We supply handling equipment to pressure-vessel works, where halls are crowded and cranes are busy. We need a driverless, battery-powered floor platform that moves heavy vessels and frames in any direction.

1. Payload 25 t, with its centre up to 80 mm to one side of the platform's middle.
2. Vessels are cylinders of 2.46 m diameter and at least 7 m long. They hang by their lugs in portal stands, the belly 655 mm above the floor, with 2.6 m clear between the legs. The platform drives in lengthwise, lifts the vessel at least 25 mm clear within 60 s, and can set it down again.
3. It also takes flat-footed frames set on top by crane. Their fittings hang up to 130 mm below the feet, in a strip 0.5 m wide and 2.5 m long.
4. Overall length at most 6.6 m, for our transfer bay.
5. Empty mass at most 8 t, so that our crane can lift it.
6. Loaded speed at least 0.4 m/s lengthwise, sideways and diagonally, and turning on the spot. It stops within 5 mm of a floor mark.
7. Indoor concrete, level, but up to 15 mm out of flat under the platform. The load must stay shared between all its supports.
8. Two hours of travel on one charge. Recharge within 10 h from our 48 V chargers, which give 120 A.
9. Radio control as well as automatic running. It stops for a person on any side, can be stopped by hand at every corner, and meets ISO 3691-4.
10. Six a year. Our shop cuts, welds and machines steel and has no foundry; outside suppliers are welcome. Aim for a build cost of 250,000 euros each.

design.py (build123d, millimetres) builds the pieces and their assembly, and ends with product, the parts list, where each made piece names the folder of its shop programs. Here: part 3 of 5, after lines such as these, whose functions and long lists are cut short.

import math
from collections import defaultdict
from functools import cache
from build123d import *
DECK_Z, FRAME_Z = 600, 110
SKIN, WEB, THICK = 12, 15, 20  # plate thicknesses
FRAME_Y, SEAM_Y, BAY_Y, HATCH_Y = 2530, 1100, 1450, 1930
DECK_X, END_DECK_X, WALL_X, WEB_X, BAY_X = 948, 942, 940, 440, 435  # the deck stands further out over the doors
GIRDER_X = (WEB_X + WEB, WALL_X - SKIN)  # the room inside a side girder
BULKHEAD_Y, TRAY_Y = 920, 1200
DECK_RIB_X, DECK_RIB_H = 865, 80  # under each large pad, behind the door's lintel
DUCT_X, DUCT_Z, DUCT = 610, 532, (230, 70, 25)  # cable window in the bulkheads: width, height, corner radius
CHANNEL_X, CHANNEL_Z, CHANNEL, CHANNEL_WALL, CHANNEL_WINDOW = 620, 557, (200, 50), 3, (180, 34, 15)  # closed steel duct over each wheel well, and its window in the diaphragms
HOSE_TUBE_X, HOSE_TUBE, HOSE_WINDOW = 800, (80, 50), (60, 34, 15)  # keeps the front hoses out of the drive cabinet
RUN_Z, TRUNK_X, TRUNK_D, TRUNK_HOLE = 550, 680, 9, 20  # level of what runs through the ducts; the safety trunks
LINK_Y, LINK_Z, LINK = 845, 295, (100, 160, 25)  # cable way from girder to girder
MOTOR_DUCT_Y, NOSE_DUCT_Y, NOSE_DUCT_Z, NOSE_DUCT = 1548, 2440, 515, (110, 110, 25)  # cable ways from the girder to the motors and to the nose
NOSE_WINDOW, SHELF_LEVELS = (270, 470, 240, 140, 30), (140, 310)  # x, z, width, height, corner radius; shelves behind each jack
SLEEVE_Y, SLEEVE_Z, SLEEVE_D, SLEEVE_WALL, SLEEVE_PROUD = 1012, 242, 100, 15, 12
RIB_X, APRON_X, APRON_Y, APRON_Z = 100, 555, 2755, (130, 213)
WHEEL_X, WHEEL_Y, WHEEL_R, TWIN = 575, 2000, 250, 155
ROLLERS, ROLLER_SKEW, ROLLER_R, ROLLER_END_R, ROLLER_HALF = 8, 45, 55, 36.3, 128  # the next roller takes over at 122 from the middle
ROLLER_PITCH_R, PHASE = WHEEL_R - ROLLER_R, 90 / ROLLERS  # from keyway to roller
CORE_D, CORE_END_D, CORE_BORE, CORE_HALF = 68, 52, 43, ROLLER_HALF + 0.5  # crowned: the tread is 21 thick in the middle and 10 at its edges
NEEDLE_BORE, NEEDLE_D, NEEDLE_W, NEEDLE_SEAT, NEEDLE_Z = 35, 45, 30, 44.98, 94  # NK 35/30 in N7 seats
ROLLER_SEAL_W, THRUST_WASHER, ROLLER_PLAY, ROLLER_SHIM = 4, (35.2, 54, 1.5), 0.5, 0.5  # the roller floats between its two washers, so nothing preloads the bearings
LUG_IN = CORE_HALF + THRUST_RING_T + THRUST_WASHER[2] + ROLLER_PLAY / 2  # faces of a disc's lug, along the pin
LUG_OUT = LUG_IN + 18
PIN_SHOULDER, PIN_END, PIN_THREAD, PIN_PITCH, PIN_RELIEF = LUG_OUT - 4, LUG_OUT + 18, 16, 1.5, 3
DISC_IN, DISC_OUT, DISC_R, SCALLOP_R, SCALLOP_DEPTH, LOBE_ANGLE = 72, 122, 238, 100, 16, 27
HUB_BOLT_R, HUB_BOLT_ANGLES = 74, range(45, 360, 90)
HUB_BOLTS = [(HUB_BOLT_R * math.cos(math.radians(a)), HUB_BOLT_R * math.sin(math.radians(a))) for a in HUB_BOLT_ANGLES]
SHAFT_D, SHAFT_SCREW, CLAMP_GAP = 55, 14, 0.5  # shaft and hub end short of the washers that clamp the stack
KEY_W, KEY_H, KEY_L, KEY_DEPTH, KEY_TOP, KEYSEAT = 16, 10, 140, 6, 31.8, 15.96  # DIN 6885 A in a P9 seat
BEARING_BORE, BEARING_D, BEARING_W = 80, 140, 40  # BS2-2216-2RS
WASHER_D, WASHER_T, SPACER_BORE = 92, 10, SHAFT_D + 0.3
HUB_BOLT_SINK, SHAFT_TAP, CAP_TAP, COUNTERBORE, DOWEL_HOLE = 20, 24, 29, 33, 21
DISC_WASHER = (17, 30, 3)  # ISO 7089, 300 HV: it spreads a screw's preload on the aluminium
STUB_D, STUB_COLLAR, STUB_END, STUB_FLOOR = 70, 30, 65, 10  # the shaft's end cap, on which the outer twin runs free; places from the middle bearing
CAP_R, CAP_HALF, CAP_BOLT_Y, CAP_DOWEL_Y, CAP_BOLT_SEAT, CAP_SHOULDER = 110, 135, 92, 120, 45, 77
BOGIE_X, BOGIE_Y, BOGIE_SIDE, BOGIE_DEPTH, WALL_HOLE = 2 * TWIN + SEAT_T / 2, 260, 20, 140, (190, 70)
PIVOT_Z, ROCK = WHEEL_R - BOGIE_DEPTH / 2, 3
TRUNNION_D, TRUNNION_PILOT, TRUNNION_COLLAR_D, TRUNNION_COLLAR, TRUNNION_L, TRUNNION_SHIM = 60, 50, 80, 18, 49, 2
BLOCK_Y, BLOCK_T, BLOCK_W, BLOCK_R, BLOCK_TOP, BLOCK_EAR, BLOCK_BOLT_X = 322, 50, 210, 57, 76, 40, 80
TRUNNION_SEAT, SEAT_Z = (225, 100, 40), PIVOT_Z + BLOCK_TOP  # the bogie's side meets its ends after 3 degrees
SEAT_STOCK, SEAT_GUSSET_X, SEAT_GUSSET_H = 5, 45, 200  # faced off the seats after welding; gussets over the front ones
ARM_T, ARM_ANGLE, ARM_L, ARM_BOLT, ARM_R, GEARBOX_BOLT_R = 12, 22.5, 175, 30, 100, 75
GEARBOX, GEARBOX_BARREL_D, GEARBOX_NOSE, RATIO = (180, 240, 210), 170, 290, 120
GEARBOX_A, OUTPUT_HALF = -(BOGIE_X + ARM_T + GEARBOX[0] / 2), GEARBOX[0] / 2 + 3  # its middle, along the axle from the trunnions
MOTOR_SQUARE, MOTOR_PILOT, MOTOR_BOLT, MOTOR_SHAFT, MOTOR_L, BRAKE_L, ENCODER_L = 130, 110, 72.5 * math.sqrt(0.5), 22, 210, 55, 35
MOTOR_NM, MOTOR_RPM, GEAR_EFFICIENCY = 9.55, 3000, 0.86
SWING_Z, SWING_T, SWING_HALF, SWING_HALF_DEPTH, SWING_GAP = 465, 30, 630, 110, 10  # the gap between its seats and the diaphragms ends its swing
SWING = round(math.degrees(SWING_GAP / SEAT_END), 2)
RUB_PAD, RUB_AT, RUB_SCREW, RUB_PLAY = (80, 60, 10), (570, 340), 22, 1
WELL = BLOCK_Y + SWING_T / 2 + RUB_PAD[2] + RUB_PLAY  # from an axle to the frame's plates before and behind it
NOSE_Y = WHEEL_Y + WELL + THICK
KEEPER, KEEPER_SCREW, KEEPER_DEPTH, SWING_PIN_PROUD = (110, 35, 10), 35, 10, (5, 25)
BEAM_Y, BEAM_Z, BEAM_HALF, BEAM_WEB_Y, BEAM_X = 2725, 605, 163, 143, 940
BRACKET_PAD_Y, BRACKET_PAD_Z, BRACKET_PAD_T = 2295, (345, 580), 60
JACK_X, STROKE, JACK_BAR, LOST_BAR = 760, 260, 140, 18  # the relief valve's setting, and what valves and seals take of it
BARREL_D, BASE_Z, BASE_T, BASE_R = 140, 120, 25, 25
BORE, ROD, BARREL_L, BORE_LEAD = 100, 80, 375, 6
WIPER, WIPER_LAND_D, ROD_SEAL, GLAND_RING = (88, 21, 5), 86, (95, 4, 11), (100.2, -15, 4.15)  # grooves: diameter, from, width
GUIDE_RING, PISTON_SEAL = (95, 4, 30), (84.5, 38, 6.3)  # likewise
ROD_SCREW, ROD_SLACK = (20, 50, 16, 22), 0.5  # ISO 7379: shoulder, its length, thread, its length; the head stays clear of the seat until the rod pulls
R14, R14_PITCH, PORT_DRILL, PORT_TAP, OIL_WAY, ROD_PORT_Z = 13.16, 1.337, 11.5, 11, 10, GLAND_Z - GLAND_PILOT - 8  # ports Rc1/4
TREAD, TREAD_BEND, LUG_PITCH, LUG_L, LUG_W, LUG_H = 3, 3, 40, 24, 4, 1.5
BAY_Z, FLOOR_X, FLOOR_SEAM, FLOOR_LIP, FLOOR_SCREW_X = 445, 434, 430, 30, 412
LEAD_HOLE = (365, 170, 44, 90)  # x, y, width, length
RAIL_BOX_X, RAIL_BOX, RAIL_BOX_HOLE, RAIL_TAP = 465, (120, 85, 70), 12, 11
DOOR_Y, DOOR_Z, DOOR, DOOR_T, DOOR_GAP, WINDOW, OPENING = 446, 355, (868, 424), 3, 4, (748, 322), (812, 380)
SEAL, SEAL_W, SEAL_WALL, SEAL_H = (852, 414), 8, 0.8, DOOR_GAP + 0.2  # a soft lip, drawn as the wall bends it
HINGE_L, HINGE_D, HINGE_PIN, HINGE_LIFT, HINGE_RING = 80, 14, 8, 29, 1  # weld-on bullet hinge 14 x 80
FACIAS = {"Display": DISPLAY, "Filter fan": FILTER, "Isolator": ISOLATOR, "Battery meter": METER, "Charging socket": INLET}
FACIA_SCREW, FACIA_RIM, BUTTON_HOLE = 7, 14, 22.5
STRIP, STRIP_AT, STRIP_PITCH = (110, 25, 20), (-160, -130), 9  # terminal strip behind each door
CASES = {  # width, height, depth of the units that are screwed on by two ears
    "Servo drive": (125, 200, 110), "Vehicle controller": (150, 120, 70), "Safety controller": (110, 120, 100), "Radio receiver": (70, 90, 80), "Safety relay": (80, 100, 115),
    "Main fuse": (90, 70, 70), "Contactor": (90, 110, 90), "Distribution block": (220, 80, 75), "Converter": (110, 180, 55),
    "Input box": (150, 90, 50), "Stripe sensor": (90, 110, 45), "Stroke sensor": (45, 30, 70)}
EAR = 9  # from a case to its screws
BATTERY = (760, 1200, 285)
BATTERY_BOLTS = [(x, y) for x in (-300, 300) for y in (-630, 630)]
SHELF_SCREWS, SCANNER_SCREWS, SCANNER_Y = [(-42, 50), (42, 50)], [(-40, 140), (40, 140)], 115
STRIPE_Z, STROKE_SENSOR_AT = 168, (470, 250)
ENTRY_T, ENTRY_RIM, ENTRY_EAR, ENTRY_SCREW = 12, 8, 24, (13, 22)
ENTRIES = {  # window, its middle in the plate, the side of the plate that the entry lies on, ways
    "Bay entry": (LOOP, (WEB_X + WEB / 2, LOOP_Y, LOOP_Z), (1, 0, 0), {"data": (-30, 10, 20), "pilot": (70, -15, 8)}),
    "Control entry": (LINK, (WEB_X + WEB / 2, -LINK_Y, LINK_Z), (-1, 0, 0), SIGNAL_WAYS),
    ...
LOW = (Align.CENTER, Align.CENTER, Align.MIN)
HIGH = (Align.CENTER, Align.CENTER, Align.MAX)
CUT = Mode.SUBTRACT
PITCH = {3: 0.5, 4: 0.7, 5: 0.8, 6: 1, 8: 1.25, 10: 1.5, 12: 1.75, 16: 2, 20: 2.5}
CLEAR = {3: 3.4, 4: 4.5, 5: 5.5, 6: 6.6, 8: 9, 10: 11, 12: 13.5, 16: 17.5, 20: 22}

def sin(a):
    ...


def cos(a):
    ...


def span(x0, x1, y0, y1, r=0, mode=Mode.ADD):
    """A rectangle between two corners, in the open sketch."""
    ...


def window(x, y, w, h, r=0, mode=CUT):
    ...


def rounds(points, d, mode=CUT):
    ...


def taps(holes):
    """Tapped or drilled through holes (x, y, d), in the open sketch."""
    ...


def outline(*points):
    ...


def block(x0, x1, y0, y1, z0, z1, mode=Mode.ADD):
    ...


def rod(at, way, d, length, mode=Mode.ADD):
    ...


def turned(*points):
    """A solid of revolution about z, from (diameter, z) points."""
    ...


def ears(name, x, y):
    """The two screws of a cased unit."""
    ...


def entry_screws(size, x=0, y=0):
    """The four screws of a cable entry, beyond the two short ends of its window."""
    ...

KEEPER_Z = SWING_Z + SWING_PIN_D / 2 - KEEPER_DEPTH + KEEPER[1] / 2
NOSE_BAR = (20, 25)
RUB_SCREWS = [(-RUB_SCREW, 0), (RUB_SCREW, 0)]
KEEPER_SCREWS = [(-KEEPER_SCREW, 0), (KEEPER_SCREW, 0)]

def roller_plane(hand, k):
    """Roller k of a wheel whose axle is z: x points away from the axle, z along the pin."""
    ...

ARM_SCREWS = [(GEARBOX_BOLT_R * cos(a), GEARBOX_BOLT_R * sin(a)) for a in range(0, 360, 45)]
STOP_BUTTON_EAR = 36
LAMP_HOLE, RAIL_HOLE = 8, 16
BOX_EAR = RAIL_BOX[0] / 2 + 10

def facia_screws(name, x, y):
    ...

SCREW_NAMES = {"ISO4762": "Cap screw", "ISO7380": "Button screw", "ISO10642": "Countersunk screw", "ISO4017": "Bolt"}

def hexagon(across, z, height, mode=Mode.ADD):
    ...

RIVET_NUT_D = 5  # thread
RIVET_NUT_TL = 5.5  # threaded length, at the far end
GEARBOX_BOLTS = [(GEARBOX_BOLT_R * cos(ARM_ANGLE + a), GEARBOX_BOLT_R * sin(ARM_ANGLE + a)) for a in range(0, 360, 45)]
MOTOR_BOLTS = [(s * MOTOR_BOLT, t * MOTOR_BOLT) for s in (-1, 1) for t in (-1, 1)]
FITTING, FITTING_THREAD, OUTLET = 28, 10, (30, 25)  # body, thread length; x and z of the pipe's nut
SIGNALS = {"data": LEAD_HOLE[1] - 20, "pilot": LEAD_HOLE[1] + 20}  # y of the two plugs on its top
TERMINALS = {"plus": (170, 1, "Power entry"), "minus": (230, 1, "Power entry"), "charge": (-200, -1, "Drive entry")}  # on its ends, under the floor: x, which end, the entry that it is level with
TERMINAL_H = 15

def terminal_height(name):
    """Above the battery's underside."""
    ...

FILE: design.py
@cache
def make_battery():
    w, length, high = BATTERY
    with BuildPart() as p:
        Box(w, length, high, align=LOW)
        chamfer(p.edges().group_by(Axis.Z)[-1], 3)
        with BuildSketch():
            Rectangle(w - 60, length + 120)
            rounds(BATTERY_BOLTS, CLEAR[12])
        extrude(amount=8)
        for y in SIGNALS.values():
            rod((LEAD_HOLE[0], y, high), (0, 0, 1), 24, TERMINAL_H)
        for name, (x, end, _) in TERMINALS.items():
            rod((x, end * length / 2, terminal_height(name)), (0, end, 0), 34, TERMINAL_H)
    return p.part


SOCKET_H = 12
INPUT_SOCKETS = [(x, y) for x in (60, 30, 0, -30, -60) for y in (-20, 20)][::-1]


SOCKET_PITCH, BACK_SOCKETS = 24, {"Servo drive": (3,), "Vehicle controller": (3, 0), "Safety controller": (0, 3, 2, 1), "Radio receiver": (0,)}
STUDS = {"Main fuse": [(-25, 35), (25, 35)], "Contactor": [(-25, 25), (25, 25)], "Distribution block": [(-85, 38), (-35, 38)]}  # M10, under covers, for lugs 30 wide
PLUGS = {"Main fuse": [], "Contactor": [(-20, 70), (20, 70)], "Distribution block": [(x, z) for x in (15, 50, 85) for z in (20, 55)],
         "Safety relay": [(x, z) for x in (-26, 26) for z in (40, 90)]}
LENS_Z, SIDE_PLUG_Z = 59, 15  # of the stroke sensor


def sockets(name):
    """Where the studs and sockets stand on a case's top, as (x, z): as listed, or a row and then a second one behind some of them."""
    if name in PLUGS:
        return STUDS.get(name, []) + PLUGS[name]
    w, _, deep = CASES[name]
    row = sorted(s * x for x in range(w // 2 - 12, 17, -SOCKET_PITCH) for s in (-1, 1))
    return [(x, deep / 2) for x in row] + [(row[k], deep / 2 - SOCKET_PITCH) for k in BACK_SOCKETS.get(name, ())]


@cache
def make_case(name):
    """A cased unit on z = 0, with an ear above and below, and its sockets on top."""
    w, h, deep = CASES[name]
    with BuildPart() as p:
        with BuildSketch():
            RectangleRounded(min(w, 40), h + 4 * EAR, 4)
            rounds(ears(name, 0, 0), CLEAR[5])
        extrude(amount=3)
        with BuildSketch():
            RectangleRounded(w, h, 4)
        extrude(amount=deep)
        if name in ("Servo drive", "Converter"):  # cooling fins
            with Locations((0, 0, deep)), GridLocations(w / 8, 0, 7, 1):
                Box(w / 16, h, 24, mode=CUT)
        if name == "Stroke sensor":
            rod((0, h / 2, LENS_Z), (0, 1, 0), 14, 2)
            rod((-w / 2 - SOCKET_H, 0, SIDE_PLUG_Z), (1, 0, 0), 14, w + 2 * SOCKET_H)  # a socket on either hand
        elif name == "Input box":
            with Locations(*INPUT_SOCKETS):
                Cylinder(7, deep + SOCKET_H, align=LOW)
        else:
            for x, z in sockets(name):
                rod((x, h / 2, z), (0, 1, 0), 34 if (x, z) in STUDS.get(name, ()) else 21, SOCKET_H)
    return p.part


SCANNER, SCANNER_PLUG_Z = 110, -30


@cache
def make_scanner():
    """Hangs under z = 0."""
    with BuildPart() as p:
        with BuildSketch():
            RectangleRounded(SCANNER, SCANNER, 12)
        extrude(amount=-90)
        rod((0, SCANNER / 2, SCANNER_PLUG_Z), (0, 1, 0), 14, SOCKET_H)
        turned((0, -90), (96, -90), (106, -135), (108, -135), (108, -150), (0, -150))
        for x, y in SCANNER_SCREWS:
            rod((x, y - SCANNER_Y, 0), (0, 0, -1), 6, 14, CUT)
    return p.part


@cache
def make_stop_box():
    with BuildPart() as p:
        with BuildSketch():
            RectangleRounded(20, 2 * STOP_BUTTON_EAR + 14, 4)
            rounds([(0, -STOP_BUTTON_EAR), (0, STOP_BUTTON_EAR)], CLEAR[4])
        extrude(amount=3)
        with BuildSketch():
            RectangleRounded(56, 56, 5)
        extrude(amount=42)
        fillet(p.edges().group_by(Axis.Z)[-1], 2)
        Cylinder(12, 50, align=LOW)
        rod((0, 0, 50), (0, 0, -1), 16.2, 15, CUT)
    return p.part


@cache
def make_stop_button():
    with BuildPart() as p:
        turned((0, 40), (16, 40), (16, 58), (32, 60), (32, 68), (24, 73), (0, 74))
    return p.part

STOP_GLAND_L = 18


@cache
def make_stop_gland():
    with BuildPart() as p:
        hexagon(17, 0, 5)
        turned((0, 5), (16, 5), (16, STOP_GLAND_L - 4), (10, STOP_GLAND_L), (0, STOP_GLAND_L))
    return p.part


@cache
def make_marker_lamp():
    with BuildPart() as p:
        with BuildSketch():
            SlotOverall(66, 24)
        extrude(amount=10)
        fillet(p.edges().group_by(Axis.Z)[-1], 6)
        Cylinder(LAMP_HOLE / 2 - 0.2, 4, align=HIGH)
    return p.part


GROMMET_RIM = 12


@cache
def make_floor_grommet():
    """Shuts the hole in the floor, which lies on z = 0, and stands above any water in the bay."""
    _, middle, w, h = LEAD_HOLE
    with BuildPart() as p:
        Box(w, h, TREAD, align=LOW)
        with BuildSketch(Plane.XY.offset(TREAD)):
            RectangleRounded(w + 12, h + 12, 6)
        extrude(amount=GROMMET_RIM)
        with BuildSketch():
            RectangleRounded(w + 3, h + 3, 1.5)
        extrude(amount=-3)
        for name, y in SIGNALS.items():
            rod((0, y - middle, -3), (0, 0, 1), ENTRIES["Bay entry"][3][name][2], 2 * GROMMET_RIM, CUT)
    return p.part


@cache
def make_entry(name):
    """A split frame with its gasket, and an insert for each lead."""
    (w, h, _), *_, ways = ENTRIES[name]
    with BuildPart() as p:
        with BuildSketch():
            RectangleRounded(*[side + 2 * (ENTRY_EAR if side == max(w, h) else ENTRY_RIM) for side in (w, h)], 8)
            rounds(entry_screws(ENTRIES[name][0]), CLEAR[5])
            taps(ways.values())
        extrude(amount=ENTRY_T / 2, both=True)
    return p.part


TRIMS = {"Bulkhead trim": (*DUCT, SKIN), "Diaphragm trim": (*CHANNEL_WINDOW, THICK), "Link trim": (*LINK, WEB), "Nose trim": (*NOSE_DUCT, WEB), "Hose trim": (*HOSE_WINDOW, SKIN)}  # the window that each lines, and its plate's thickness
TRIM_WALL, TRIM_LIP = 1.5, 4


@cache
def make_trim(name):
    """A channel that rides on the edge of a cable window."""
    w, h, r, t = TRIMS[name]
    with BuildPart() as p:
        with BuildSketch():
            window(0, 0, w + 2 * TRIM_LIP, h + 2 * TRIM_LIP, r + TRIM_LIP, Mode.ADD)
            window(0, 0, w - 2 * TRIM_WALL, h - 2 * TRIM_WALL, r - TRIM_WALL)
        extrude(amount=t / 2 + TRIM_WALL, both=True)
        with BuildSketch():
            Rectangle(2 * w, 2 * h)
            window(0, 0, w, h, r)
        extrude(amount=t / 2, both=True, mode=CUT)
    return p.part


@cache
def make_cable_bush(cable, hole, deep):
    """Pushed into a hole below z = 0."""
    with BuildPart() as p:
        turned((cable, -deep), (hole + 0.3, -deep), (hole + 0.3, 0), (hole + 4, 0), (hole + 4, 2), (cable, 2))
    return p.part


@cache
def make_door_seal():
    """A foot stuck on under z = 0, and a lip that leans outward."""
    with BuildPart() as p:
        for mode, grow in ((Mode.ADD, 0), (CUT, -3 * SEAL_WALL)):
            with BuildSketch(Plane.XY.offset(-SEAL_WALL)):
                Rectangle(*[size - 2 * SEAL_W + 3 * SEAL_WALL + grow for size in SEAL])
            with BuildSketch(Plane.XY.offset(-SEAL_H)):
                Rectangle(*[size + grow for size in SEAL])
            loft(ruled=True, mode=mode)
        with BuildSketch():
            Rectangle(*SEAL)
            Rectangle(*[size - 2 * SEAL_W for size in SEAL], mode=CUT)
        extrude(amount=-SEAL_WALL)
    return p.part


@cache
def make_terminal_strip():
    """Hangs under z = 0."""
    with BuildPart() as p:
        Box(*STRIP, align=HIGH)
        with Locations((0, 0, -STRIP[2])), GridLocations(STRIP_PITCH, 16, 12, 2):
            Cylinder(2, 8, mode=CUT)
    return p.part


@cache
def make_rail_box():
    """Hangs under z = 0."""
    w, high, deep = RAIL_BOX
    with BuildPart() as p:
        with Locations((0, 5, 0)):
            Box(w, deep, high, align=HIGH)
        fillet(p.edges().filter_by(Axis.Y), 8)
        with BuildSketch():
            RectangleRounded(2 * BOX_EAR + 16, 20, 4)
            rounds([(-BOX_EAR, 0), (BOX_EAR, 0)], CLEAR[5])
        extrude(amount=-3)
        for z in (-30, -60):
            rod((-w / 2 - 3, 5, z), (1, 0, 0), 22, w + 6)
    return p.part


def hinge_helper(side):
    """Half a barrel with its rounded end; side -1 is the lower half."""
    long = (HINGE_L - HINGE_RING) / 2
    with BuildPart() as half:
        with Locations(Location((0, side * (HINGE_L - long) / 2, HINGE_D / 2), (90, 0, 0))):
            Cylinder(HINGE_D / 2, long)
        fillet(half.edges().filter_by(GeomType.CIRCLE).sort_by(lambda e: side * e.center().Y)[-1], HINGE_D * 0.36)
    return half.part


@cache
def make_hinge_pin():
    with BuildPart() as half:
        add(hinge_helper(-1))
        with Locations(Location((0, (HINGE_LIFT - HINGE_RING) / 2, HINGE_D / 2), (90, 0, 0))):
            Cylinder(HINGE_PIN / 2, HINGE_LIFT + HINGE_RING)
        chamfer(half.edges().filter_by(GeomType.CIRCLE).sort_by(Axis.Y)[-1], HINGE_PIN * 0.15)
    return half.part


@cache
def make_hinge_socket():
    with BuildPart() as half:
        add(hinge_helper(1))
        with Locations(Location((0, HINGE_LIFT / 2, HINGE_D / 2), (90, 0, 0))):
            Cylinder(HINGE_PIN / 2 + 0.1, HINGE_LIFT + 2, mode=Mode.SUBTRACT)
    return half.part


@cache
def make_hinge_ring():
    with BuildPart() as ring:
        with Locations(Location((0, 0, HINGE_D / 2), (90, 0, 0))):
            Cylinder(HINGE_D / 2, HINGE_RING - 0.04)
            Cylinder(HINGE_PIN / 2 + 0.1, HINGE_RING, mode=Mode.SUBTRACT)
    return ring.part


@cache
def make_lock_barrel():
    with BuildPart() as p:
        Cylinder(9.5, 16, align=HIGH)
        Box(16, 19, 40, mode=Mode.INTERSECT)
        turned((0, 0), (23, 0), (23, 1.5), (21, 2.5), (0, 2.5))
        Cylinder(6.55, 40, mode=CUT)
    return p.part


LOCK_GRIP, LOCK_SQUARE, CAM_T, CAM_RAMP = DOOR_T + DOOR_GAP + SKIN + 0.04, 7, 3, (8, 2)  # the ramp draws in a door that stands 2 proud


@cache
def make_lock_plug():
    with BuildPart() as p:
        rod((0, 0, 2.5), (0, 0, -1), 13, 2.5 + LOCK_GRIP)
        with Locations((0, 0, -LOCK_GRIP)):
            Box(LOCK_SQUARE, LOCK_SQUARE, CAM_T, align=HIGH)
        block(-1.2, 1.2, -4, 4, -10, 2.5, CUT)
    return p.part


@cache
def make_lock_cam():
    with BuildPart() as p:
        with BuildSketch(Plane.XY.offset(-LOCK_GRIP)):
            span(-35, 8, -8, 8, 4)
            Rectangle(LOCK_SQUARE, LOCK_SQUARE, mode=CUT)
        extrude(amount=-CAM_T)
        with BuildSketch(Plane.YZ.offset(-10)):
            outline((8 - CAM_RAMP[0], -LOCK_GRIP), (8, -LOCK_GRIP), (8, -LOCK_GRIP - CAM_RAMP[1]))
        extrude(amount=-25, mode=CUT)
        rod((0, 0, -LOCK_GRIP - CAM_T), (0, 0, -1), 12, 3)
    return p.part


@cache
def make_piston_seal():
    """Drawn free: the bore squeezes it by 12%."""
    root, at, width = PISTON_SEAL
    with BuildPart() as p:
        turned((root, at + 0.4), (BORE - 2, at + 0.4), (BORE + 2.2, at + 2), (BORE + 2.2, at + width - 2), (BORE - 2, at + width - 0.4), (root, at + width - 0.4))
    return p.part


@cache
def make_rod_seal():
    """A U-cup, its lips toward the oil; drawn free."""
    outside, at, _ = ROD_SEAL
    with BuildPart() as p:
        turned((ROD - 2, at + 2), (ROD + 2, at + 0.5), (ROD + 7.5, at + 6), (outside - 3, at + 0.5), (outside, at + 0.5), (outside, at + 10.5), (ROD + 0.5, at + 10.5))
    return p.part


@cache
def make_rod_wiper():
    """Its lip stands out past the groove; drawn free."""
    outside, at, width = WIPER
    with BuildPart() as p:
        turned((ROD + 1, at), (outside, at), (outside, at + width), (WIPER_LAND_D - 1, at + width), (ROD + 1, at + 7.5), (ROD - 1, at + 7.5), (ROD + 1, at + width))
    return p.part


@cache
def make_o_ring(bore, cord):
    with BuildPart() as p:
        Torus((bore + cord) / 2, cord / 2)
    return p.part


FACIA_DEPTHS = {"Display": (16, 40), "Filter fan": (14, 60), "Isolator": (22, 70), "Battery meter": (10, 30), "Charging socket": (18, 60)}  # before and behind the pan


@cache
def make_facia(name):
    """A unit that stands in a cut-out, screwed from behind."""
    (w, h), (front, back) = FACIAS[name], FACIA_DEPTHS[name]
    with BuildPart() as p:
        with BuildSketch():
            RectangleRounded(w, h, 6)
        extrude(amount=front)
        chamfer(p.edges().group_by(Axis.Z)[-1], 2)
        Box(w - 2 * FACIA_RIM, h - 2 * FACIA_RIM, back, align=HIGH)
        if name == "Filter fan":
            with Locations((0, 0, front)), GridLocations(0, 11, 1, 9):
                Box(w - 28, 4, 6, mode=CUT)
        elif name == "Isolator":
            rod((0, 0, front), (0, 0, -1), 12.1, 21, CUT)
        elif name == "Charging socket":
            with BuildSketch(Plane.XY.offset(front)):  # its sprung flap, with a tab to lift it by
                RectangleRounded(w - 12, h - 12, 6)
                span(-10, 10, -h / 2 - 14, 0, 4)
            extrude(amount=3)
        else:
            with Locations((0, 0, front)):
                Box(w - 30, h - 26, 3, mode=CUT)  # screen
        for x, y in facia_screws(name, 0, 0):
            rod((x, y, 0), (0, 0, 1), 4, 8, CUT)
    return p.part


@cache
def make_isolator_handle():
    with BuildPart() as p:
        Cylinder(27, 6, align=LOW)
        Cylinder(6, 20, align=HIGH)
        with BuildSketch():
            SlotOverall(58, 14, rotation=90)
        extrude(amount=26)
    return p.part


BUTTONS = {"Key switch": (29, 14), "Push button": (29, 12), "Sounder": (29, 12), "Aerial": (44, 26), "Pilot lamp": (27, 9)}


@cache
def make_button(name):
    """For a 22.5 panel hole."""
    d, high = BUTTONS[name]
    with BuildPart() as p:
        turned((0, -40), (22, -40), (22, 0), (d, 0), (d, high - 3), (d - 6, high), (0, high))
        if name == "Key switch":
            block(-1.2, 1.2, -11, 11, high, high + 24)
    return p.part


# ---------------------------------------------------------------- pieces
def made(material, finish, **more):
    return {"material": material, "finish": finish, **more}


def bought(name, material, finish, grams, threads=()):
    return {"bought": name, "material": material, "finish": finish, "grams": grams, **({"threads": list(threads)} if threads else {})}


def thread(at, way, d, length, male=False, pitch=None):
    return {"male": male, "d": d, "pitch": pitch or PITCH[d], "from": list(at), "to": [a + w * length for a, w in zip(at, way)]}


S355, C45, ALU = "structural steel S355", "steel C45", "aluminium 5052-H32"
YELLOW, BLACK = "#f2dc14 paint", "#1c1c1e paint"
MOTOR = "servo motor 48 V 3 kW, 9.55 Nm at 3000 rpm, with 24 V 16 Nm spring brake and 1024-line encoder"
REDUCER = "right-angle planetary gearbox 120:1, 1400 Nm, 2800 Nm peak, hollow shaft 55"
BEARING = "sealed spherical roller bearing BS2-2216-2RS, 80 x 140 x 40, greased for life"
PIVOT = "spherical plain bearing GE 60 UK-2RS, 60 x 90 x 44, sealed and maintenance-free"
HINGE, LOCK_NAME = "weld-on bullet hinge 14 x 80, 60 kg a pair", "cam lock 19 mm with adjustable ramped cam 35, keyed alike"
STOP_NAME, ISOLATOR_NAME = "emergency stop station 56 x 56, 32 mm head, 2 NC, 24 V 3 A", "lockable main switch 60 V 20 A, red handle on yellow"
pieces = {
    **{name: made(S355, YELLOW) for name in (
        "Battery tray", "Control web", "Drive web", "End web", "Bay plate", "Cross plate", "Nose cross plate", "Cabinet floor", "Bulkhead", "Diaphragm", "Scanner diaphragm", "Girder end", "Girder shelf",
        "End bulkhead", "Drive bulkhead", "Hose tube", "Cable duct", "Seat gusset", "Deck rib",
        "Centre wall", "End wall", "Centre deck", "End deck", "Deck nosing", "Cross deck", "Nose rib", "Nose plate", "Nose bar", "Ledge", "Lifting sleeve", "Bracket pad", "Trunnion seat",
        "Beam web", "Beam saddle", "Beam top", "Beam belly", "Rod seat", "Beam end", "Beam ear", "Ear gusset", "Rail lug", "Bracket plate", "Top rib", "Lower rib", "Bracket web", "Bracket sleeve")},
    **{name: made(S355, BLACK) for name in ("Bogie wall", "Drive wall", "Bogie side", "Trunnion", "Bearing cap", "Trunnion block", "Torque arm", "Swing plate", "Swing seat", "Swing tube", "Pin keeper",
                                            "Jack base", "Jack barrel", "Jack rib", "Jack flange", "Guide tube", "Guide rib", "Column head", "Guard post")},
    "Scanner shelf": made("mild steel S235", BLACK),
    "Door frame": made(S355, YELLOW),
    **{name: made("mild steel S235", YELLOW) for name in ("Control pan", "Power pan", "Drive pan", "Vent panel")},
    **{name: made("mild steel S235", "zinc steel") for name in ("Drive panel", "Control panel", "Power panel", "Pad plate")},
    **{name: made(ALU, "aluminium") for name in ("End cover", "Middle floor", "End floor", "Right step cover", "Left step cover", "Corner guard", "Apron")},
    **{name: made("aluminium 6063-T6", "aluminium") for name in ("Side rail", "End rail", "Rail return")},
    **{name: made("rubber NBR", "#34343c rubber") for name in ("Large pad", "Small pad")},
    **{name: made("aluminium 6061-T6", "aluminium") for name in ("Left wheel disc", "Right wheel disc")},
    **{name: made(C45, "blackened steel") for name in ("Wheel hub", "Idle hub", "Shaft cap", "Jack gland", "Shaft washer", "Shaft spacer", "Corner disc")},
    "Roller core": made(C45, "bright steel"),
    "Roller tyre": made("rubber PU", "#f0602a plastic"),
    "Roller sleeve": made("bearing steel 100Cr6", "bright steel"),
    "Rub pad": made("acetal (POM)", "white plastic"),
    "Roller pin": made("alloy steel 42CrMo4", "blackened steel", threads=[thread((0, 0, -PIN_END), (0, 0, 1), PIN_THREAD, PIN_END - PIN_SHOULDER - PIN_RELIEF, True, PIN_PITCH)]),
    **{name: made("alloy steel 42CrMo4", "bright steel") for name in ("Drive shaft", "Swing pin")},
    "Jack piston": made(C45, "chrome"),
    "Guide column": made(S355, "chrome"),
    "Output board": made("FR4", "green plastic"),
    "Thrust ring": made("stainless steel 303", "bright steel")}
for name, piece in pieces.items():
    piece["folder"] = name.lower().replace(" ", "_")
pieces |= {
    "Needle bearing": bought("needle roller bearing NK 35/30, 35 x 45 x 30, greased", "bearing steel 100Cr6", "bright steel", 110),
    "Roller seal": bought("sealing ring G 35 x 42 x 4", "rubber NBR", "black rubber", 3),
    "Thrust washer": bought("steel-backed PTFE thrust washer 35.2 x 54 x 1.5", "steel", "grey paint", 14),
    "Roller shim": bought("shim ring DIN 988 20 x 28, chosen to fill the gap between the discs", "steel", "bright steel", 1.2),
    "Trunnion shim": bought("shim rings DIN 988 60 x 75, a pack of 0 to 4 chosen for 0.4 of end play", "steel", "bright steel", 25),
    "Swing bush": bought("self-lubricating bronze bush 70 x 80 x 30", "phosphor bronze", "bronze", 310),
    "Guide bush": bought("self-lubricating bronze bush 80 x 90 x 80", "phosphor bronze", "bronze", 930),
    "Roller nut": bought("serrated flange nut M16x1.5, class 10, DIN 6923", "steel", "zinc steel", 52, [thread((0, 0, 0), (0, 0, 1), PIN_THREAD, 16, False, PIN_PITCH)]),
    "Rivet nut": bought("blind rivet nut M5, flat head, sheet 0.5-3, steel", "zinc steel", "zinc steel", 1.96, [thread((0, 0, -6.5), (0, 0, -1), RIVET_NUT_D, RIVET_NUT_TL)]),
    "Disc washer": {"bought": "ISO7089 M16", "finish": "zinc steel"},
    "Rest nut": {"bought": "ISO4032 M20", "finish": "zinc steel"},
    "Rest bolt": {"bought": "ISO4017 M20x70", "finish": "zinc steel"},
    "Dowel 12x36": {"bought": "ISO2338 12x36"},
    "Dowel 16x50": {"bought": "ISO2338 16x50"},
    "Shaft key": bought("parallel key DIN 6885 A 16 x 10 x 140", C45, "bright steel", 171),
    "Bearing inner ring": bought(BEARING, "bearing steel 100Cr6", "bright steel", 1200),
    "Bearing outer ring": bought(BEARING, "bearing steel 100Cr6", "bright steel", 1200),
    "Pivot inner ring": bought(PIVOT, "bearing steel 100Cr6", "bright steel", 590),
    "Pivot outer ring": bought(PIVOT, "bearing steel 100Cr6", "bright steel", 470),
    "Gearbox case": bought(REDUCER, "cast iron", "#2a2c30 paint", 38000, [thread((s * GEARBOX[0] / 2, y, z), (-s, 0, 0), 12, 24) for s in (-1, 1) for y, z in GEARBOX_BOLTS]
                           + [thread((x, GEARBOX_NOSE, z), (0, -1, 0), 8, 20) for x, z in MOTOR_BOLTS]),
    "Gearbox output": bought(REDUCER, "steel", "bright steel", 13000),
    "Gearbox input": bought(REDUCER, "steel", "bright steel", 6000),
    "Motor stator": bought(MOTOR, "aluminium", BLACK, 11000),
    "Motor rotor": bought(MOTOR, "steel", "bright steel", 4800),
    "Motor brake": bought(MOTOR, "steel", BLACK, 3200),
    "Motor encoder": bought(MOTOR, "aluminium", BLACK, 300),
    "Piston seal": bought("double-acting piston seal 100 x 84.5 x 6.3, 250 bar", "rubber NBR", "black rubber", 16),
    "Guide ring": bought("split guide ring 100 x 95 x 30, fabric-reinforced", "phenolic laminate", "brown plastic", 29),
    "Rod bush": bought("wrapped bush 80 x 85 x 40", "phosphor bronze", "bronze", 228),
    "Rod bearing": bought("axial spherical plain bearing GE 25 AW, 25 x 62 x 22.5, maintenance-free", "bearing steel 100Cr6", "bright steel", 380),
    "Rod washer": bought("steel-backed PTFE thrust washer 28 x 48 x 1.5", "steel", "grey paint", 13),
    "Rod screw": bought("shoulder screw ISO 7379 20 x 50, M16, 12.9", "alloy steel 42CrMo4", YELLOW, 225, [thread((0, 0, -4.8), (0, 0, -1), ROD_SCREW[2], ROD_SCREW[3] - 4.8, True)]),
    "Rod seal": bought("rod seal, U-cup 80 x 95 x 10, 250 bar", "rubber NBR", "black rubber", 20),
    "Rod wiper": bought("rod wiper 80 x 88 x 5/7.5", "rubber NBR", "black rubber", 7),
    "Gland ring": {"bought": "ORING 100x3", "material": "rubber NBR"},
    **{name: bought(text, "steel", "zinc steel", grams, [thread((0, 0, 0), (0, 0, -1), R14, FITTING_THREAD, True, R14_PITCH)]) for name, text, grams in (
        ("Burst valve", "pipe burst valve in a stud elbow R1/4 for 10 mm pipe, 250 bar", 260), ("Pipe elbow", "stud elbow R1/4 for 10 mm pipe, 250 bar", 200))},
    "Valve block": bought("hydraulic valve block, 250 bar: 24 V 20 W 4/3 valve, flow divider, two counterbalance valves with 24 V 20 W levelling poppets, two pressure sensors", "aluminium", "#46484a paint", 9500),
    "Power unit": bought("hydraulic power unit 48 V 3 kW, 10 l/min, tank 10 l, with 140 bar relief, check and 24 V 20 W unloading valve", "steel", BLACK, 40000),
    "Battery": bought("LiFePO4 battery 51.2 V 920 Ah, 400 A, 800 A for 10 s, with 400 A fuse, contactor, management unit, thermistors, booted terminals and a 160 A charge port with its own fuse, contactor and wake-up input", "steel", "#30343a paint", 450000),
    "Servo drive": bought("servo drive 48 V 150 A peak, CANopen, two-channel safe torque off, brake output with fast clamp", "aluminium", "#30343a paint", 3200),
    "Vehicle controller": bought("vehicle controller 24 V 25 W, CANopen", "aluminium", "grey paint", 1300),
    "Safety controller": bought("safety controller 24 V 8 W, PL e", "PC", "yellow plastic", 600),
    "Safety relay": bought("safety relay 24 V 3 W, PL e, force-guided contacts 6 A with read-back", "PC", "yellow plastic", 350),
    "Radio receiver": bought("safety radio control receiver 24 V 5 W, PL d: two stop contacts that open on the stop button or a lost link; CANopen, socket for an outside aerial", "PC", "grey plastic", 450),
    "Main fuse": bought("fuse 400 A 80 V in its holder", "PA6-GF30 V0", "black plastic", 550),
    "Contactor": bought("contactor 48 V 400 A with mirror contact, precharge and 15 A fused tap, coil 24 V 12 W", "PA6-GF30 V0", "black plastic", 1500),
    "Distribution block": bought("two-pole distribution block 400 A with six branch fuses", "PA6-GF30 V0", "grey plastic", 1100),
    "Converter": bought("isolated DC-DC converter 48 V to 24 V 500 W, fused outputs", "aluminium", "aluminium", 1300),
    "Input box": bought("safe fieldbus input box 24 V 3 W, M12 sockets", "PA6-GF30", "black plastic", 500),
    "Stripe sensor": bought("optical floor stripe sensor 24 V 3 W", "aluminium", BLACK, 400),
    "Stroke sensor": bought("laser distance sensor 24 V 1 W, 50 to 500 mm", "PC", "black plastic", 80),
    "Safety scanner": bought("safety laser scanner 24 V 7 W, 275 deg", "aluminium", BLACK, 1200, [thread((x, y - SCANNER_Y, 0), (0, 0, -1), 6, 14) for x, y in SCANNER_SCREWS]),
    "Stop box": bought(STOP_NAME, "ABS", "#f2dc14 plastic", 110),
    "Stop button": bought(STOP_NAME, "PA6", "#d0352a plastic", 12),
    "Stop gland": bought(STOP_NAME, "PA6", "grey plastic", 5),
    "Marker lamp": bought("amber LED marker lamp 24 V 1 W, self-adhesive", "PC", "#ff9a10 plastic", 18),
    "Floor grommet": bought("split cable entry 44 x 90 for two leads, IP65", "rubber EPDM", "black rubber", 90),
    **{name: bought(f"split cable entry for a {w} x {h} window and {len(ways)} leads, IP65, with gasket and strain relief", "PA6-GF30 V0", "black plastic", 330) for name, ((w, h, _), *_, ways) in ENTRIES.items()},
    "Trunk bush": bought("sealing cable bush for a 20 mm hole and a 9 mm cable, IP67", "rubber EPDM", "black rubber", 5),
    **{name: bought(f"edge trim for {t} mm plate, cut to length", "rubber EPDM", "black rubber", round((w + h) * (t + 11) / 280)) for name, (w, h, _, t) in TRIMS.items()},
    "Stop lead bush": bought("cable bush for a 10 mm hole and a 6 mm cable", "rubber EPDM", "black rubber", 2),
    "Lamp lead bush": bought("cable bush for a 9 mm hole and a 3 mm cable", "rubber EPDM", "black rubber", 1),
    "Door seal": bought("self-adhesive V lip seal, 8 wide, for gaps of 2 to 5, cut to length", "rubber EPDM", "black rubber", 32),
    "Terminal strip": bought("terminal strip 12 x 2, 24 V 10 A, on a self-adhesive base", "PA6", "grey plastic", 70),
    "Rail box": bought("junction box 120 x 85 x 70, IP65", "ABS", "#c8c8cc plastic", 220),
    "Hinge pin": bought(HINGE, "mild steel S235", YELLOW, 57.4),
    "Hinge socket": bought(HINGE, "mild steel S235", YELLOW, 34.6),
    "Hinge ring": bought(HINGE, "brass", "brass", 0.88),
    "Lock barrel": bought(LOCK_NAME, "zinc", "chrome", 18, [thread((0, 0, 0), (0, 0, -1), 19, 16, True, 1)]),
    "Lock plug": bought(LOCK_NAME, "zinc", "chrome", 14),
    "Lock cam": bought(LOCK_NAME, "steel", "zinc steel", 10),
    "Lock nut": bought(LOCK_NAME, "steel", "zinc steel", 3, [thread((0, 0, 0), (0, 0, 1), 19, 3, False, 1)]),
    **{name: bought(text, "PC", finish, grams, [thread((x, y, 0), (0, 0, 1), 4, 8) for x, y in facia_screws(name, 0, 0)]) for name, text, finish, grams in (
        ("Display", "touch display 5.7 inch 24 V 8 W", "#38383c plastic", 650), ("Filter fan", "filter fan 24 V 4 W", "#d4d4d8 plastic", 380),
        ("Isolator", ISOLATOR_NAME, "#f0c410 plastic", 700), ("Battery meter", "panel meter 24 V 1 W", "#38383c plastic", 90),
        ("Charging socket", "panel charging socket 80 V 160 A, touch-proof, IP54, with sprung flap, wake-up contacts and two plug-in switches", "#2a2a2e plastic", 450))},
    "Isolator handle": bought(ISOLATOR_NAME, "PA6", "#a01c18 plastic", 35),
    **{name: bought(text, "PA6", finish, 35, [thread((0, 0, 0), (0, 0, -1), 22, 40, True, 1)]) for name, text, finish in (
        ("Key switch", "key switch 22 mm, 24 V 3 A", "chrome"), ("Push button", "push button 22 mm, 24 V 3 A", "black plastic"),
        ("Sounder", "panel sounder 22 mm, 24 V 0.5 W", "black plastic"), ("Aerial", "puck aerial for a 22 mm hole, with coaxial lead", "black plastic"),
        ("Pilot lamp", "LED pilot lamp 22 mm, 24 V 0.5 W", "#303030 plastic"))},
    "Panel nut": bought("panel nut M22x1", "PA6", "black plastic", 2, [thread((0, 0, 0), (0, 0, 1), 22, 5, False, 1)]),
    "Spacer": bought("spacer sleeve 8.4 x 20 x 20", "aluminium", "aluminium", 14),
    "Board spacer": bought("spacer sleeve 3.2 x 6 x 10", "PA6", "white plastic", 0.3)}

# ---------------------------------------------------------------- layout: where each copy stands, what holds it, when it goes in
places, bodies = defaultdict(list), defaultdict(list, frame=[])
joins, joints, stops, couples, drives, order, cables, tyres = [], [], [], [], [], [], [], []
X, Y, Z = Vector(1, 0, 0), Vector(0, 1, 0), Vector(0, 0, 1)
CORNERS = {"front right": (1, -1), "front left": (-1, -1), "rear right": (1, 1), "rear left": (-1, 1)}
ENDS = {"front": (-1, -1), "rear": (1, 1)}  # the two ends, and the two sides, are turned images of each other


def seen(v, s):
    """A point or direction of the +x, +y quarter, in the quarter s."""
    v = Vector(v)
    return Vector(v.X * s[0], v.Y * s[1], v.Z)


def flat(at, u, v, s=(1, 1)):
    """The place of a plate whose x and y run along u and v."""
    return Plane(seen(at, s), x_dir=seen(u, s), z_dir=seen(u, s).cross(seen(v, s))).location


def aim(at, way, s=(1, 1), u=None):
    """The place of a piece whose z runs along way."""
    return Plane(seen(at, s), x_dir=None if u is None else seen(u, s), z_dir=seen(way, s)).location


def axis_of(at, axis=Z):
    return (at * Pos(axis)).position - at.position


def numbers(v):
    return [round(c, 4) for c in v]


def put(name, at, body="frame"):
    places[name].append(at)
    bodies[body].append(copy := f"{name}-{len(places[name])}")
    return copy


def step(steps, copies, way=None, travel=0):
    steps.append({"put": copies if isinstance(copies, list) else [copies], **({"from": numbers(way), "travel": travel} if travel else {})})
    return copies


def group(name, steps):
    order.append({"group": name, "steps": steps})
    return "@" + name


def join(how, copy, *others):
    joins.extend([copy, other, how] for other in others)
    return copy


def trim(name, at):
    order.append({"put": [put(name, at)], "in_place": "opened"})  # an open strip, pressed on round the edge


def screws(steps, standard, d, length, at, points, z=0, body="frame", way=1, finish="zinc steel"):
    """Screws at points (x, y) of the place at, their heads bearing at z, on its +z side (way 1) or its -z side. From M8 up they are class 10.9; all go in with threadlocker."""
    name = f"{SCREW_NAMES[standard]} M{d}x{length}"
    pieces[name] = {"bought": f"{standard} M{d}x{length}", "finish": finish}
    copies = [put(name, at * Pos(x, y, z) * Rot(90 - 90 * way, 0, 0), body) for x, y in points]
    return step(steps, copies, axis_of(at) * way, length + 2)


def cased(steps, name, at):
    """A cased unit and its screws."""
    step(steps, put(name, at), axis_of(at), 40)
    screws(steps, "ISO4762", 5, 8, at, ears(name, 0, 0), 3)


def brought(steps, *moves):
    """The whole way, from their place outward, of the last step's pieces, where the room in front is shut in."""
    steps[-1] = {"put": steps[-1]["put"], "path": [numbers(move) for move in moves]}


def hinge(name, on, at, axis, **more):
    joints.append({"name": name, "type": "hinge", "on": on, "moves": name, "at": numbers(at), "axis": numbers(axis), **more})


def weld_frame():
    """Arc welds throughout; the frame is built up from the tray and closed by its decks. Returns what later pieces meet."""
    steps, seats = [], {}

    def plate(name, at, *to, way=Z):
        return join("weld", step(steps, put(name, at), way, 520), *to)

    tray = step(steps, put("Battery tray", Pos(0, 0, FRAME_Z + SKIN / 2)))
    web_x, wall_x, deck_z, well = WEB_X + WEB / 2, WALL_X - SKIN / 2, DECK_Z - SKIN / 2, WELL + THICK / 2
    web = {side: plate(name, flat((side * web_x, 0, 0), Y, Z), tray) for side, name in ((1, "Control web"), (-1, "Drive web"))}
    floor = {side: plate("Cabinet floor", flat((0, 0, FRAME_Z + SKIN / 2), X, Y, (side, 1)), web[side]) for side in web}
    kinds = {1: ("End bulkhead", "Bulkhead", "End bulkhead"), -1: ("Drive bulkhead", "Drive bulkhead", "Bulkhead")}
    bulkheads = {side: [plate(name, flat((0, y, 0), X, Z, (side, 1)), web[side], floor[side]) for name, y in zip(kinds[side], (-BULKHEAD_Y, 0, BULKHEAD_Y))] for side in web}
    deck_ribs = {side: [plate("Deck rib", flat((DECK_RIB_X, 0, 0), Y, Z, (side, k)), bulkheads[side][1], bulkheads[side][1 + k]) for k in (-1, 1)] for side in web}
    plate("Hose tube", flat((-HOSE_TUBE_X, -BULKHEAD_Y / 2, CHANNEL_Z), X, Z), *bulkheads[-1][:2])
    wall = {side: plate("Centre wall", flat((wall_x, 0, 0), Y, Z, (side, side)), floor[side], *bulkheads[side]) for side in web}
    end_web, end_wall, girder_end, diaphragms = {}, {}, {}, {}
    for s in CORNERS.values():
        plate("Lifting sleeve", aim((GIRDER_X[0], SLEEVE_Y, SLEEVE_Z), X, s), wall[s[0]], web[s[0]], way=seen(X, s))
        end_web[s] = plate("End web", flat((web_x, 0, 0), Y, Z, s), web[s[0]])
        diaphragms[s] = [plate("Scanner diaphragm" if k < 0 and s[0] == s[1] else "Diaphragm", flat((0, WHEEL_Y + k * well, 0), X, Z, s), end_web[s]) for k in (-1, 1)]
        if s[1] < 0:
            seats[s] = [plate("Trunnion seat", seat_place(k, s), diaphragm, way=-Z) for k, diaphragm in zip((-1, 1), diaphragms[s])]
            for k, seat, diaphragm in zip((-1, 1), seats[s], diaphragms[s]):
                for x in (-SEAT_GUSSET_X, SEAT_GUSSET_X):
                    plate("Seat gusset", flat((WHEEL_X + x, WHEEL_Y + k * WELL, SEAT_Z + TRUNNION_SEAT[2]), Y * -k, Z, s), seat, diaphragm)
        plate("Cable duct", flat((CHANNEL_X, WHEEL_Y, CHANNEL_Z), X, Z, s), *diaphragms[s])
        girder_end[s] = plate("Girder end", flat((0, FRAME_Y - THICK / 2, 0), X, Z, s), end_web[s])
        shelves = [plate("Girder shelf", flat((0, 0, z), X, Y, s), end_web[s], girder_end[s], diaphragms[s][1]) for z in SHELF_LEVELS]
        end_wall[s] = plate("End wall", flat((wall_x, 0, 0), Y, Z, s), wall[s[0]], girder_end[s], *diaphragms[s], *shelves)
        plate("Bracket pad", flat((WALL_X + BRACKET_PAD_T / 2, 0, 0), Y, Z, s), end_wall[s])
    for side in web:
        plate("Ledge", flat((WEB_X, 0, BAY_Z), -X, -Z, (side, 1)), web[side])
    crosses = {}
    for e in ENDS.values():
        webs = [end_web[side, e[1]] for side in web]
        crosses[e] = [plate(name, flat((0, y, 0), X, Z, e), *webs) for name, y in (("Bay plate", BAY_Y + WEB / 2), ("Cross plate", WHEEL_Y - well))]
        nose = plate("Nose cross plate", flat((0, WHEEL_Y + well, 0), X, Z, e), *webs)
        ribs = [plate("Nose rib", flat((x, 0, 0), Y, Z, e), nose) for x in (-RIB_X, RIB_X)]
        plate("Nose plate", flat((0, APRON_Y - SKIN / 2, 0), X, Z, e), *ribs)
    deck = {side: plate("Centre deck", flat((0, 0, deck_z), X, Y, (side, 1)), web[side], wall[side], *deck_ribs[side]) for side in web}
    end_deck = {s: plate("End deck", flat((0, 0, deck_z), X, Y, s), deck[s[0]], end_web[s], end_wall[s], *diaphragms[s]) for s in CORNERS.values()}
    nosing = {s: plate("Deck nosing", aim(((BAY_X + END_DECK_X) / 2, FRAME_Y - THICK / 2, deck_z), Z, s, X * s[0] * s[1]), end_deck[s], girder_end[s], end_wall[s]) for s in CORNERS.values()}
    for e in ENDS.values():
        decks = [end_deck[side, e[1]] for side in web]
        plate("Cross deck", flat((0, 0, deck_z), X, Y, e), *decks, *crosses[e])
        plate("Nose bar", flat((0, FRAME_Y - NOSE_BAR[0] / 2, DECK_Z - NOSE_BAR[1] / 2), X, Y, e), *[nosing[side, e[1]] for side in web])
    for name, (side, _) in DOORS.items():
        for at in hinge_places(name):
            plate("Hinge pin", at, wall[side], way=X * side)
    order.extend(steps)
    return seats, diaphragms, end_deck, wall, bulkheads


def seat_place(k, s):
    return aim((WHEEL_X, WHEEL_Y + k * BLOCK_Y, SEAT_Z), Z, s, X)


def entry_place(name):
    """The middle of its window: x runs across, y up."""
    _, middle, side, _ = ENTRIES[name]
    return flat(middle, Y if side[0] else X, Z)


def line_windows(bulkheads):
    """Sealed entries and bushes where cables leave an electrical cabinet; edge trim wherever else they pass a plate of the frame."""
    web_x = WEB_X + WEB / 2
    for x, y in ((DUCT_X, 0), (-DUCT_X, BULKHEAD_Y)):
        trim("Bulkhead trim", flat((x, y, DUCT_Z), X, Z))
    for y in (-BULKHEAD_Y, 0):
        trim("Hose trim", flat((-HOSE_TUBE_X, y, CHANNEL_Z), X, Z))
    trim("Link trim", flat((-web_x, LINK_Y, LINK_Z), Y, Z))
    for s in CORNERS.values():
        for k in (-1, 1):
            trim("Diaphragm trim", flat((CHANNEL_X, WHEEL_Y + k * (WELL + THICK / 2), CHANNEL_Z), X, Z, s))
        for y in (MOTOR_DUCT_Y, NOSE_DUCT_Y):
            trim("Nose trim", flat((web_x, y, NOSE_DUCT_Z), Y, Z, s))
    for k, bulkhead in zip((-1, 1), bulkheads[1][::2]):
        join("press", step(order, put("Trunk bush", aim((TRUNK_X, k * (BULKHEAD_Y - SKIN / 2), RUN_Z), Y * -k)), Y * -k, 20), bulkhead)
    for name, (size, _, side, _) in ENTRIES.items():
        way = round(axis_of(entry_place(name)).dot(Vector(side)))
        at = entry_place(name) * Pos(0, 0, way * ((WEB if side[0] else SKIN) + ENTRY_T) / 2)
        under_floor = size == LINK  # these come down through the bay, the others in through a door
        moves = [Vector(side) * 200, *([Z * DECK_Z] if under_floor else [-Z * 150, X * math.copysign(600, at.position.X)])]
        step(order, put(name, at))
        brought(order, *moves)
        screws(order, "ISO4762", 5, 20, at, entry_screws(size), way * ENTRY_T / 2, way=way)
        brought(order, *moves)


def build_swing_axle(diaphragms):
    """Returns the seats of the two rear bogies."""
    body, steps, seats = "swing axle", [], defaultdict(list)
    tube = step(steps, put("Swing tube", aim((0, WHEEL_Y, SWING_Z), Y), body))
    for k in (-1, 1):
        y = WHEEL_Y + k * BLOCK_Y
        plate = join("weld", step(steps, put("Swing plate", flat((0, y, 0), X, Z), body), Y * k, 40), tube)
        for side in (1, -1):
            seats[side, 1].append(join("weld", step(steps, put("Swing seat", seat_place(k, (side, 1)), body), -Z, 40), plate))
        join("press", step(steps, put("Swing bush", aim((0, y - SWING_T / 2, SWING_Z), Y), body), Y * k, 40), plate)
        for side in (1, -1):
            pad = aim((side * RUB_AT[0], y + k * SWING_T / 2, RUB_AT[1]), Y * k, u=X)
            step(steps, put("Rub pad", pad, body), Y * k, 20)
            screws(steps, "ISO10642", 6, 20, pad, RUB_SCREWS, RUB_PAD[2], body)
    step(order, group(body, steps), -Z, 480)
    step(order, put("Swing pin", aim((0, WHEEL_Y, SWING_Z), Y, u=Z)), Y, 780)
    keeper = aim((0, NOSE_Y, KEEPER_Z), Y, u=X)
    step(order, put("Pin keeper", keeper), Z, 120)
    screws(order, "ISO4762", 10, 25, keeper, KEEPER_SCREWS, KEEPER[2])
    hinge(body, "frame", Vector(0, WHEEL_Y, SWING_Z), Y, range=[-SWING, SWING], holds_by="load")  # the floor turns it
    stops.extend({"joint": body, "at": -side * SWING, "between": [seats[side, 1][0], diaphragms[side, 1][0]]} for side in (1, -1))
    return seats


def build_roller(name, pin, wheel):
    """A roller on its sleeve; the shim at one end fills what the discs leave. Returns its group and its tyre."""
    steps, ends = [], (pin, pin * Rot(180, 0, 0))
    core = step(steps, put("Roller core", pin, name))
    tyre = join("overmould", step(steps, put("Roller tyre", pin, name), axis_of(pin), 2 * CORE_HALF + 4), core)  # it is poured in at the mould's end
    for end in ends:
        if end is ends[1]:
            step(steps, put("Roller sleeve", pin * Pos(0, 0, -ROLLER_SHIM / 2), wheel), axis_of(end), 2 * LUG_IN + 4)
        join("press", step(steps, put("Needle bearing", end * Pos(0, 0, NEEDLE_Z), name), axis_of(end), 40), core)
    for k, end in enumerate(ends, 1):
        aside = []
        ring = join("press", step(aside, put("Thrust ring", end * Pos(0, 0, CORE_HALF), name)), core)
        join("press", step(aside, put("Roller seal", end * Pos(0, 0, CORE_HALF - ROLLER_SEAL_W), name), -axis_of(end), 10), ring)
        step(steps, group(f"{name} ring {k}", aside), axis_of(end), 10)
        step(steps, put("Thrust washer", end * Pos(0, 0, LUG_IN - THRUST_WASHER[2]), wheel), axis_of(end), 5)
    step(steps, put("Roller shim", pin * Pos(0, 0, LUG_IN - ROLLER_SHIM), wheel), axis_of(pin), 5)
    hinge(name, wheel, pin.position, axis_of(pin))
    return group(name, steps), tyre

def build_wheel(name, at, hand, body, kind):
    """A wheel about the z of its place. Returns its group, its hub and its tyres."""
    steps, treads, phased = [], [], at * Rot(0, 0, PHASE)
    hub = step(steps, put(kind, at, body))
    if kind == "Idle hub":
        join("press", step(steps, put("Swing bush", at * Pos(0, 0, -DISC_OUT), body), -axis_of(at), 40), hub)  # the same bush as the swing axle has
    for side in (phased, phased * Rot(180, 0, 0)):
        dowel = step(steps, put("Dowel 12x36", side * Pos(HUB_BOLT_R, 0, DISC_IN - 18), body), axis_of(side), 25)
        join("press", dowel, hub)
        step(steps, put("Right wheel disc" if hand > 0 else "Left wheel disc", side, body), axis_of(side), 110)
        step(steps, [put("Disc washer", side * Pos(x, y, DISC_OUT - HUB_BOLT_SINK), body) for x, y in HUB_BOLTS], axis_of(side), HUB_BOLT_SINK + 2)
        screws(steps, "ISO4762", 16, 55, side, HUB_BOLTS, DISC_OUT - HUB_BOLT_SINK + DISC_WASHER[2], body)
    for k in range(ROLLERS):
        pin = phased * roller_plane(hand, k).location
        roller, tyre = build_roller(f"{name} roller {k + 1}", pin, body)
        step(steps, roller, axis_of(pin, X), 130)
        step(steps, put("Roller pin", pin, body), axis_of(pin), 330)
        step(steps, put("Roller nut", pin * Rot(180, 0, 0) * Pos(0, 0, LUG_OUT), body), -axis_of(pin), 20)  # tightened to 150 N m, which the lug bears under the shim
        treads.append(tyre)
    return group(name, steps), hub, treads


def build_bogie(corner, s, frame_seats):
    rock, axle, idler, rotor, base = f"{corner} bogie", f"{corner} wheel", f"{corner} idler", f"{corner} rotor", "frame" if s[1] < 0 else "swing axle"
    out, ahead = seen(X, s), seen(Y, s)
    middle = aim((WHEEL_X, WHEEL_Y, WHEEL_R), X, s, Z)  # z along the axle, outward; x up
    pivot = seen((WHEEL_X, WHEEL_Y, PIVOT_Z), s)

    def on_axle(a, way=1):
        return middle * Pos(0, 0, a) * Rot(90 - 90 * way, 0, 0)

    def key(steps, a):
        return join("press", step(steps, put("Shaft key", flat((WHEEL_X + a, WHEEL_Y, WHEEL_R + SHAFT_D / 2 - KEY_DEPTH), X, Y * s[0] * s[1], s), axle), Z, 15), shaft)

    def bearing(steps, a, way, travel, journal, body=axle):
        at = on_axle(a - BEARING_W / 2)
        inner, _ = step(steps, [put("Bearing inner ring", at, body), put("Bearing outer ring", at, rock)], out * way, travel)
        join("press", inner, journal)

    def end_screws(steps, at, z, body):
        screws(steps, "ISO10642", 10, 30, at, [(0, -SHAFT_SCREW), (0, SHAFT_SCREW)], z, body)

    wheels = [build_wheel(f"{corner} {name} wheel", on_axle(way * TWIN, way), -s[0] * s[1], body, kind) for name, way, body, kind in (("outer", 1, idler, "Idle hub"), ("inner", -1, axle, "Wheel hub"))]
    stack, aside = [], []
    shaft = step(stack, put("Drive shaft", middle, axle))
    bearing(aside, 0, -1, 50, step(aside, put("Shaft cap", middle, axle)))
    step(stack, group(f"{corner} middle bearing", aside), out, 90)
    end_screws(stack, middle, STUB_END, axle)
    key(stack, -TWIN)
    step(stack, wheels[1][0], -out, 520)
    step(stack, wheels[0][0], out, 60)
    bearing(stack, 2 * TWIN, 1, 50, wheels[0][1], idler)
    bearing(stack, -2 * TWIN, -1, 250, wheels[1][1])
    axle_group = group(f"{corner} axle", stack)

    steps = []
    seats = {k: aim((WHEEL_X + 2 * k * TWIN, WHEEL_Y, WHEEL_R), X, s, Y * s[0] * s[1]) for k in (0, -1, 1)}
    walls = step(steps, [put("Drive wall" if k < 0 else "Bogie wall", at, rock) for k, at in seats.items()])
    sides, trunnions = [], [aim((WHEEL_X, WHEEL_Y + k * (BOGIE_Y + BOGIE_SIDE), PIVOT_Z), Y * k, s) for k in (-1, 1)]
    for k, at in zip((-1, 1), trunnions):
        sides.append(join("weld", step(steps, put("Bogie side", flat((WHEEL_X, WHEEL_Y + k * (BOGIE_Y + BOGIE_SIDE / 2), PIVOT_Z), X, Z, s), rock), ahead * k, 20), *walls))
        join("weld", step(steps, put("Trunnion", at, rock), ahead * k, 30), sides[-1])
    for wall, at in zip(walls, seats.values()):
        for dowel in step(steps, [put("Dowel 12x36", at * Pos(k * CAP_DOWEL_Y, -18, 0) * Rot(-90, 0, 0), rock) for k in (-1, 1)], Z, 25):
            join("press", dowel, wall)
    step(steps, axle_group, Z, 280)
    for at in seats.values():
        step(steps, put("Bearing cap", at, rock), Z, 260)
        screws(steps, "ISO4762", 16, 70, at * Rot(-90, 0, 0), [(-CAP_BOLT_Y, 0), (CAP_BOLT_Y, 0)], CAP_BOLT_SEAT, rock)
    step(steps, put("Shaft spacer", on_axle(-2 * TWIN - BEARING_W / 2, -1), axle), -out, 210)
    key(steps, GEARBOX_A)

    drive = []
    box = aim((WHEEL_X + GEARBOX_A, WHEEL_Y, WHEEL_R), Z, s, -X * s[0] * s[1])
    inlet = aim((WHEEL_X + GEARBOX_A, WHEEL_Y, WHEEL_R), -Y, s, Z)
    _, output, sun = step(drive, [put("Gearbox case", box, rock), put("Gearbox output", on_axle(GEARBOX_A), axle), put("Gearbox input", inlet, rotor)])
    motor = inlet * Pos(0, 0, GEARBOX_NOSE)
    stator, spindle, *_ = step(drive, [put("Motor stator", motor, rock), put("Motor rotor", motor, rotor), put("Motor brake", motor * Pos(0, 0, MOTOR_L), rock),
                                       put("Motor encoder", motor * Pos(0, 0, MOTOR_L + BRAKE_L), rock)], -ahead, 70)
    screws(drive, "ISO4762", 8, 30, motor, MOTOR_BOLTS, 14, rock)
    arm = aim((WHEEL_X - BOGIE_X - ARM_T, WHEEL_Y, WHEEL_R), X, s, (0, cos(ARM_ANGLE), -sin(ARM_ANGLE)))
    step(drive, put("Torque arm", arm, rock), out, 20)
    screws(drive, "ISO10642", 12, 30, arm, ARM_SCREWS, ARM_T, rock)
    step(steps, group(f"{corner} gearmotor", drive), -out, 210)
    screws(steps, "ISO4017", 16, 40, arm, [(ARM_L, -ARM_BOLT), (ARM_L, ARM_BOLT)], 0, rock, -1)
    for way, a, body in ((1, 2 * TWIN + BEARING_W / 2, idler), (-1, GEARBOX_A - OUTPUT_HALF, axle)):
        step(steps, put("Shaft washer", on_axle(a, way), body), out * way, 20)
        end_screws(steps, on_axle(a, way), WASHER_T, body)
    blocks = [aim((WHEEL_X, WHEEL_Y + k * BLOCK_Y, PIVOT_Z), Y * k, s, X * -k * s[0] * s[1]) for k in (-1, 1)]
    for k, (at, trunnion) in enumerate(zip(blocks, trunnions), 1):
        aside = []
        housing = step(aside, put("Trunnion block", at, base))
        join("press", step(aside, [put("Pivot outer ring", at, base), put("Pivot inner ring", at, rock)], -axis_of(at), 60)[0], housing)
        join("press", step(aside, put("Dowel 12x36", at * Pos(0, BLOCK_TOP - 18, 0) * Rot(-90, 0, 0), base), Z, 25), housing)
        step(steps, put("Trunnion shim", trunnion * Pos(0, 0, TRUNNION_COLLAR), rock), axis_of(at), 60)
        step(steps, group(f"{corner} trunnion block {k}", aside), axis_of(at), 60)
    step(order, group(f"{corner} wheel unit", steps), -Z, 400)
    for at in blocks:
        screws(order, "ISO4017", 20, 65, at * Rot(90, 0, 0), [(-BLOCK_BOLT_X, 0), (BLOCK_BOLT_X, 0)], BLOCK_EAR - BLOCK_TOP, base)

    hinge(rock, base, pivot, Y * s[0], range=[-ROCK, ROCK], holds_by="load")  # the floor turns it
    stops.extend({"joint": rock, "at": angle, "between": [sides[0], frame_seats[0]]} for angle in (ROCK, -ROCK))
    hinge(axle, rock, middle.position, -X)
    hinge(idler, rock, middle.position, -X)
    hinge(rotor, rock, inlet.position, -ahead)
    couples.append({"follows": rotor, "drive": axle, "ratio": RATIO * s[0], "between": [sun, output], "unit": True})
    torque = round(MOTOR_NM * RATIO * GEAR_EFFICIENCY, -1)
    drives.append({"joint": axle, "by": [stator, spindle], "rated": torque, "peak": 2 * torque, "speed": MOTOR_RPM * 6 / RATIO, "brake": True})
    tyres.extend([[axle, *wheels[1][2]], [idler, *wheels[0][2]]])


def port_place(z, s):
    """Of a jack's fitting: z out of the port, x toward the middle of the beam."""
    return aim((JACK_X, BEAM_Y - BARREL_D / 2, z), -Y, s, -X)


def stroke_sensor_place(s):
    return aim((STROKE_SENSOR_AT[0], FRAME_Y, STROKE_SENSOR_AT[1]), Y, s, -X * s[0] * s[1])
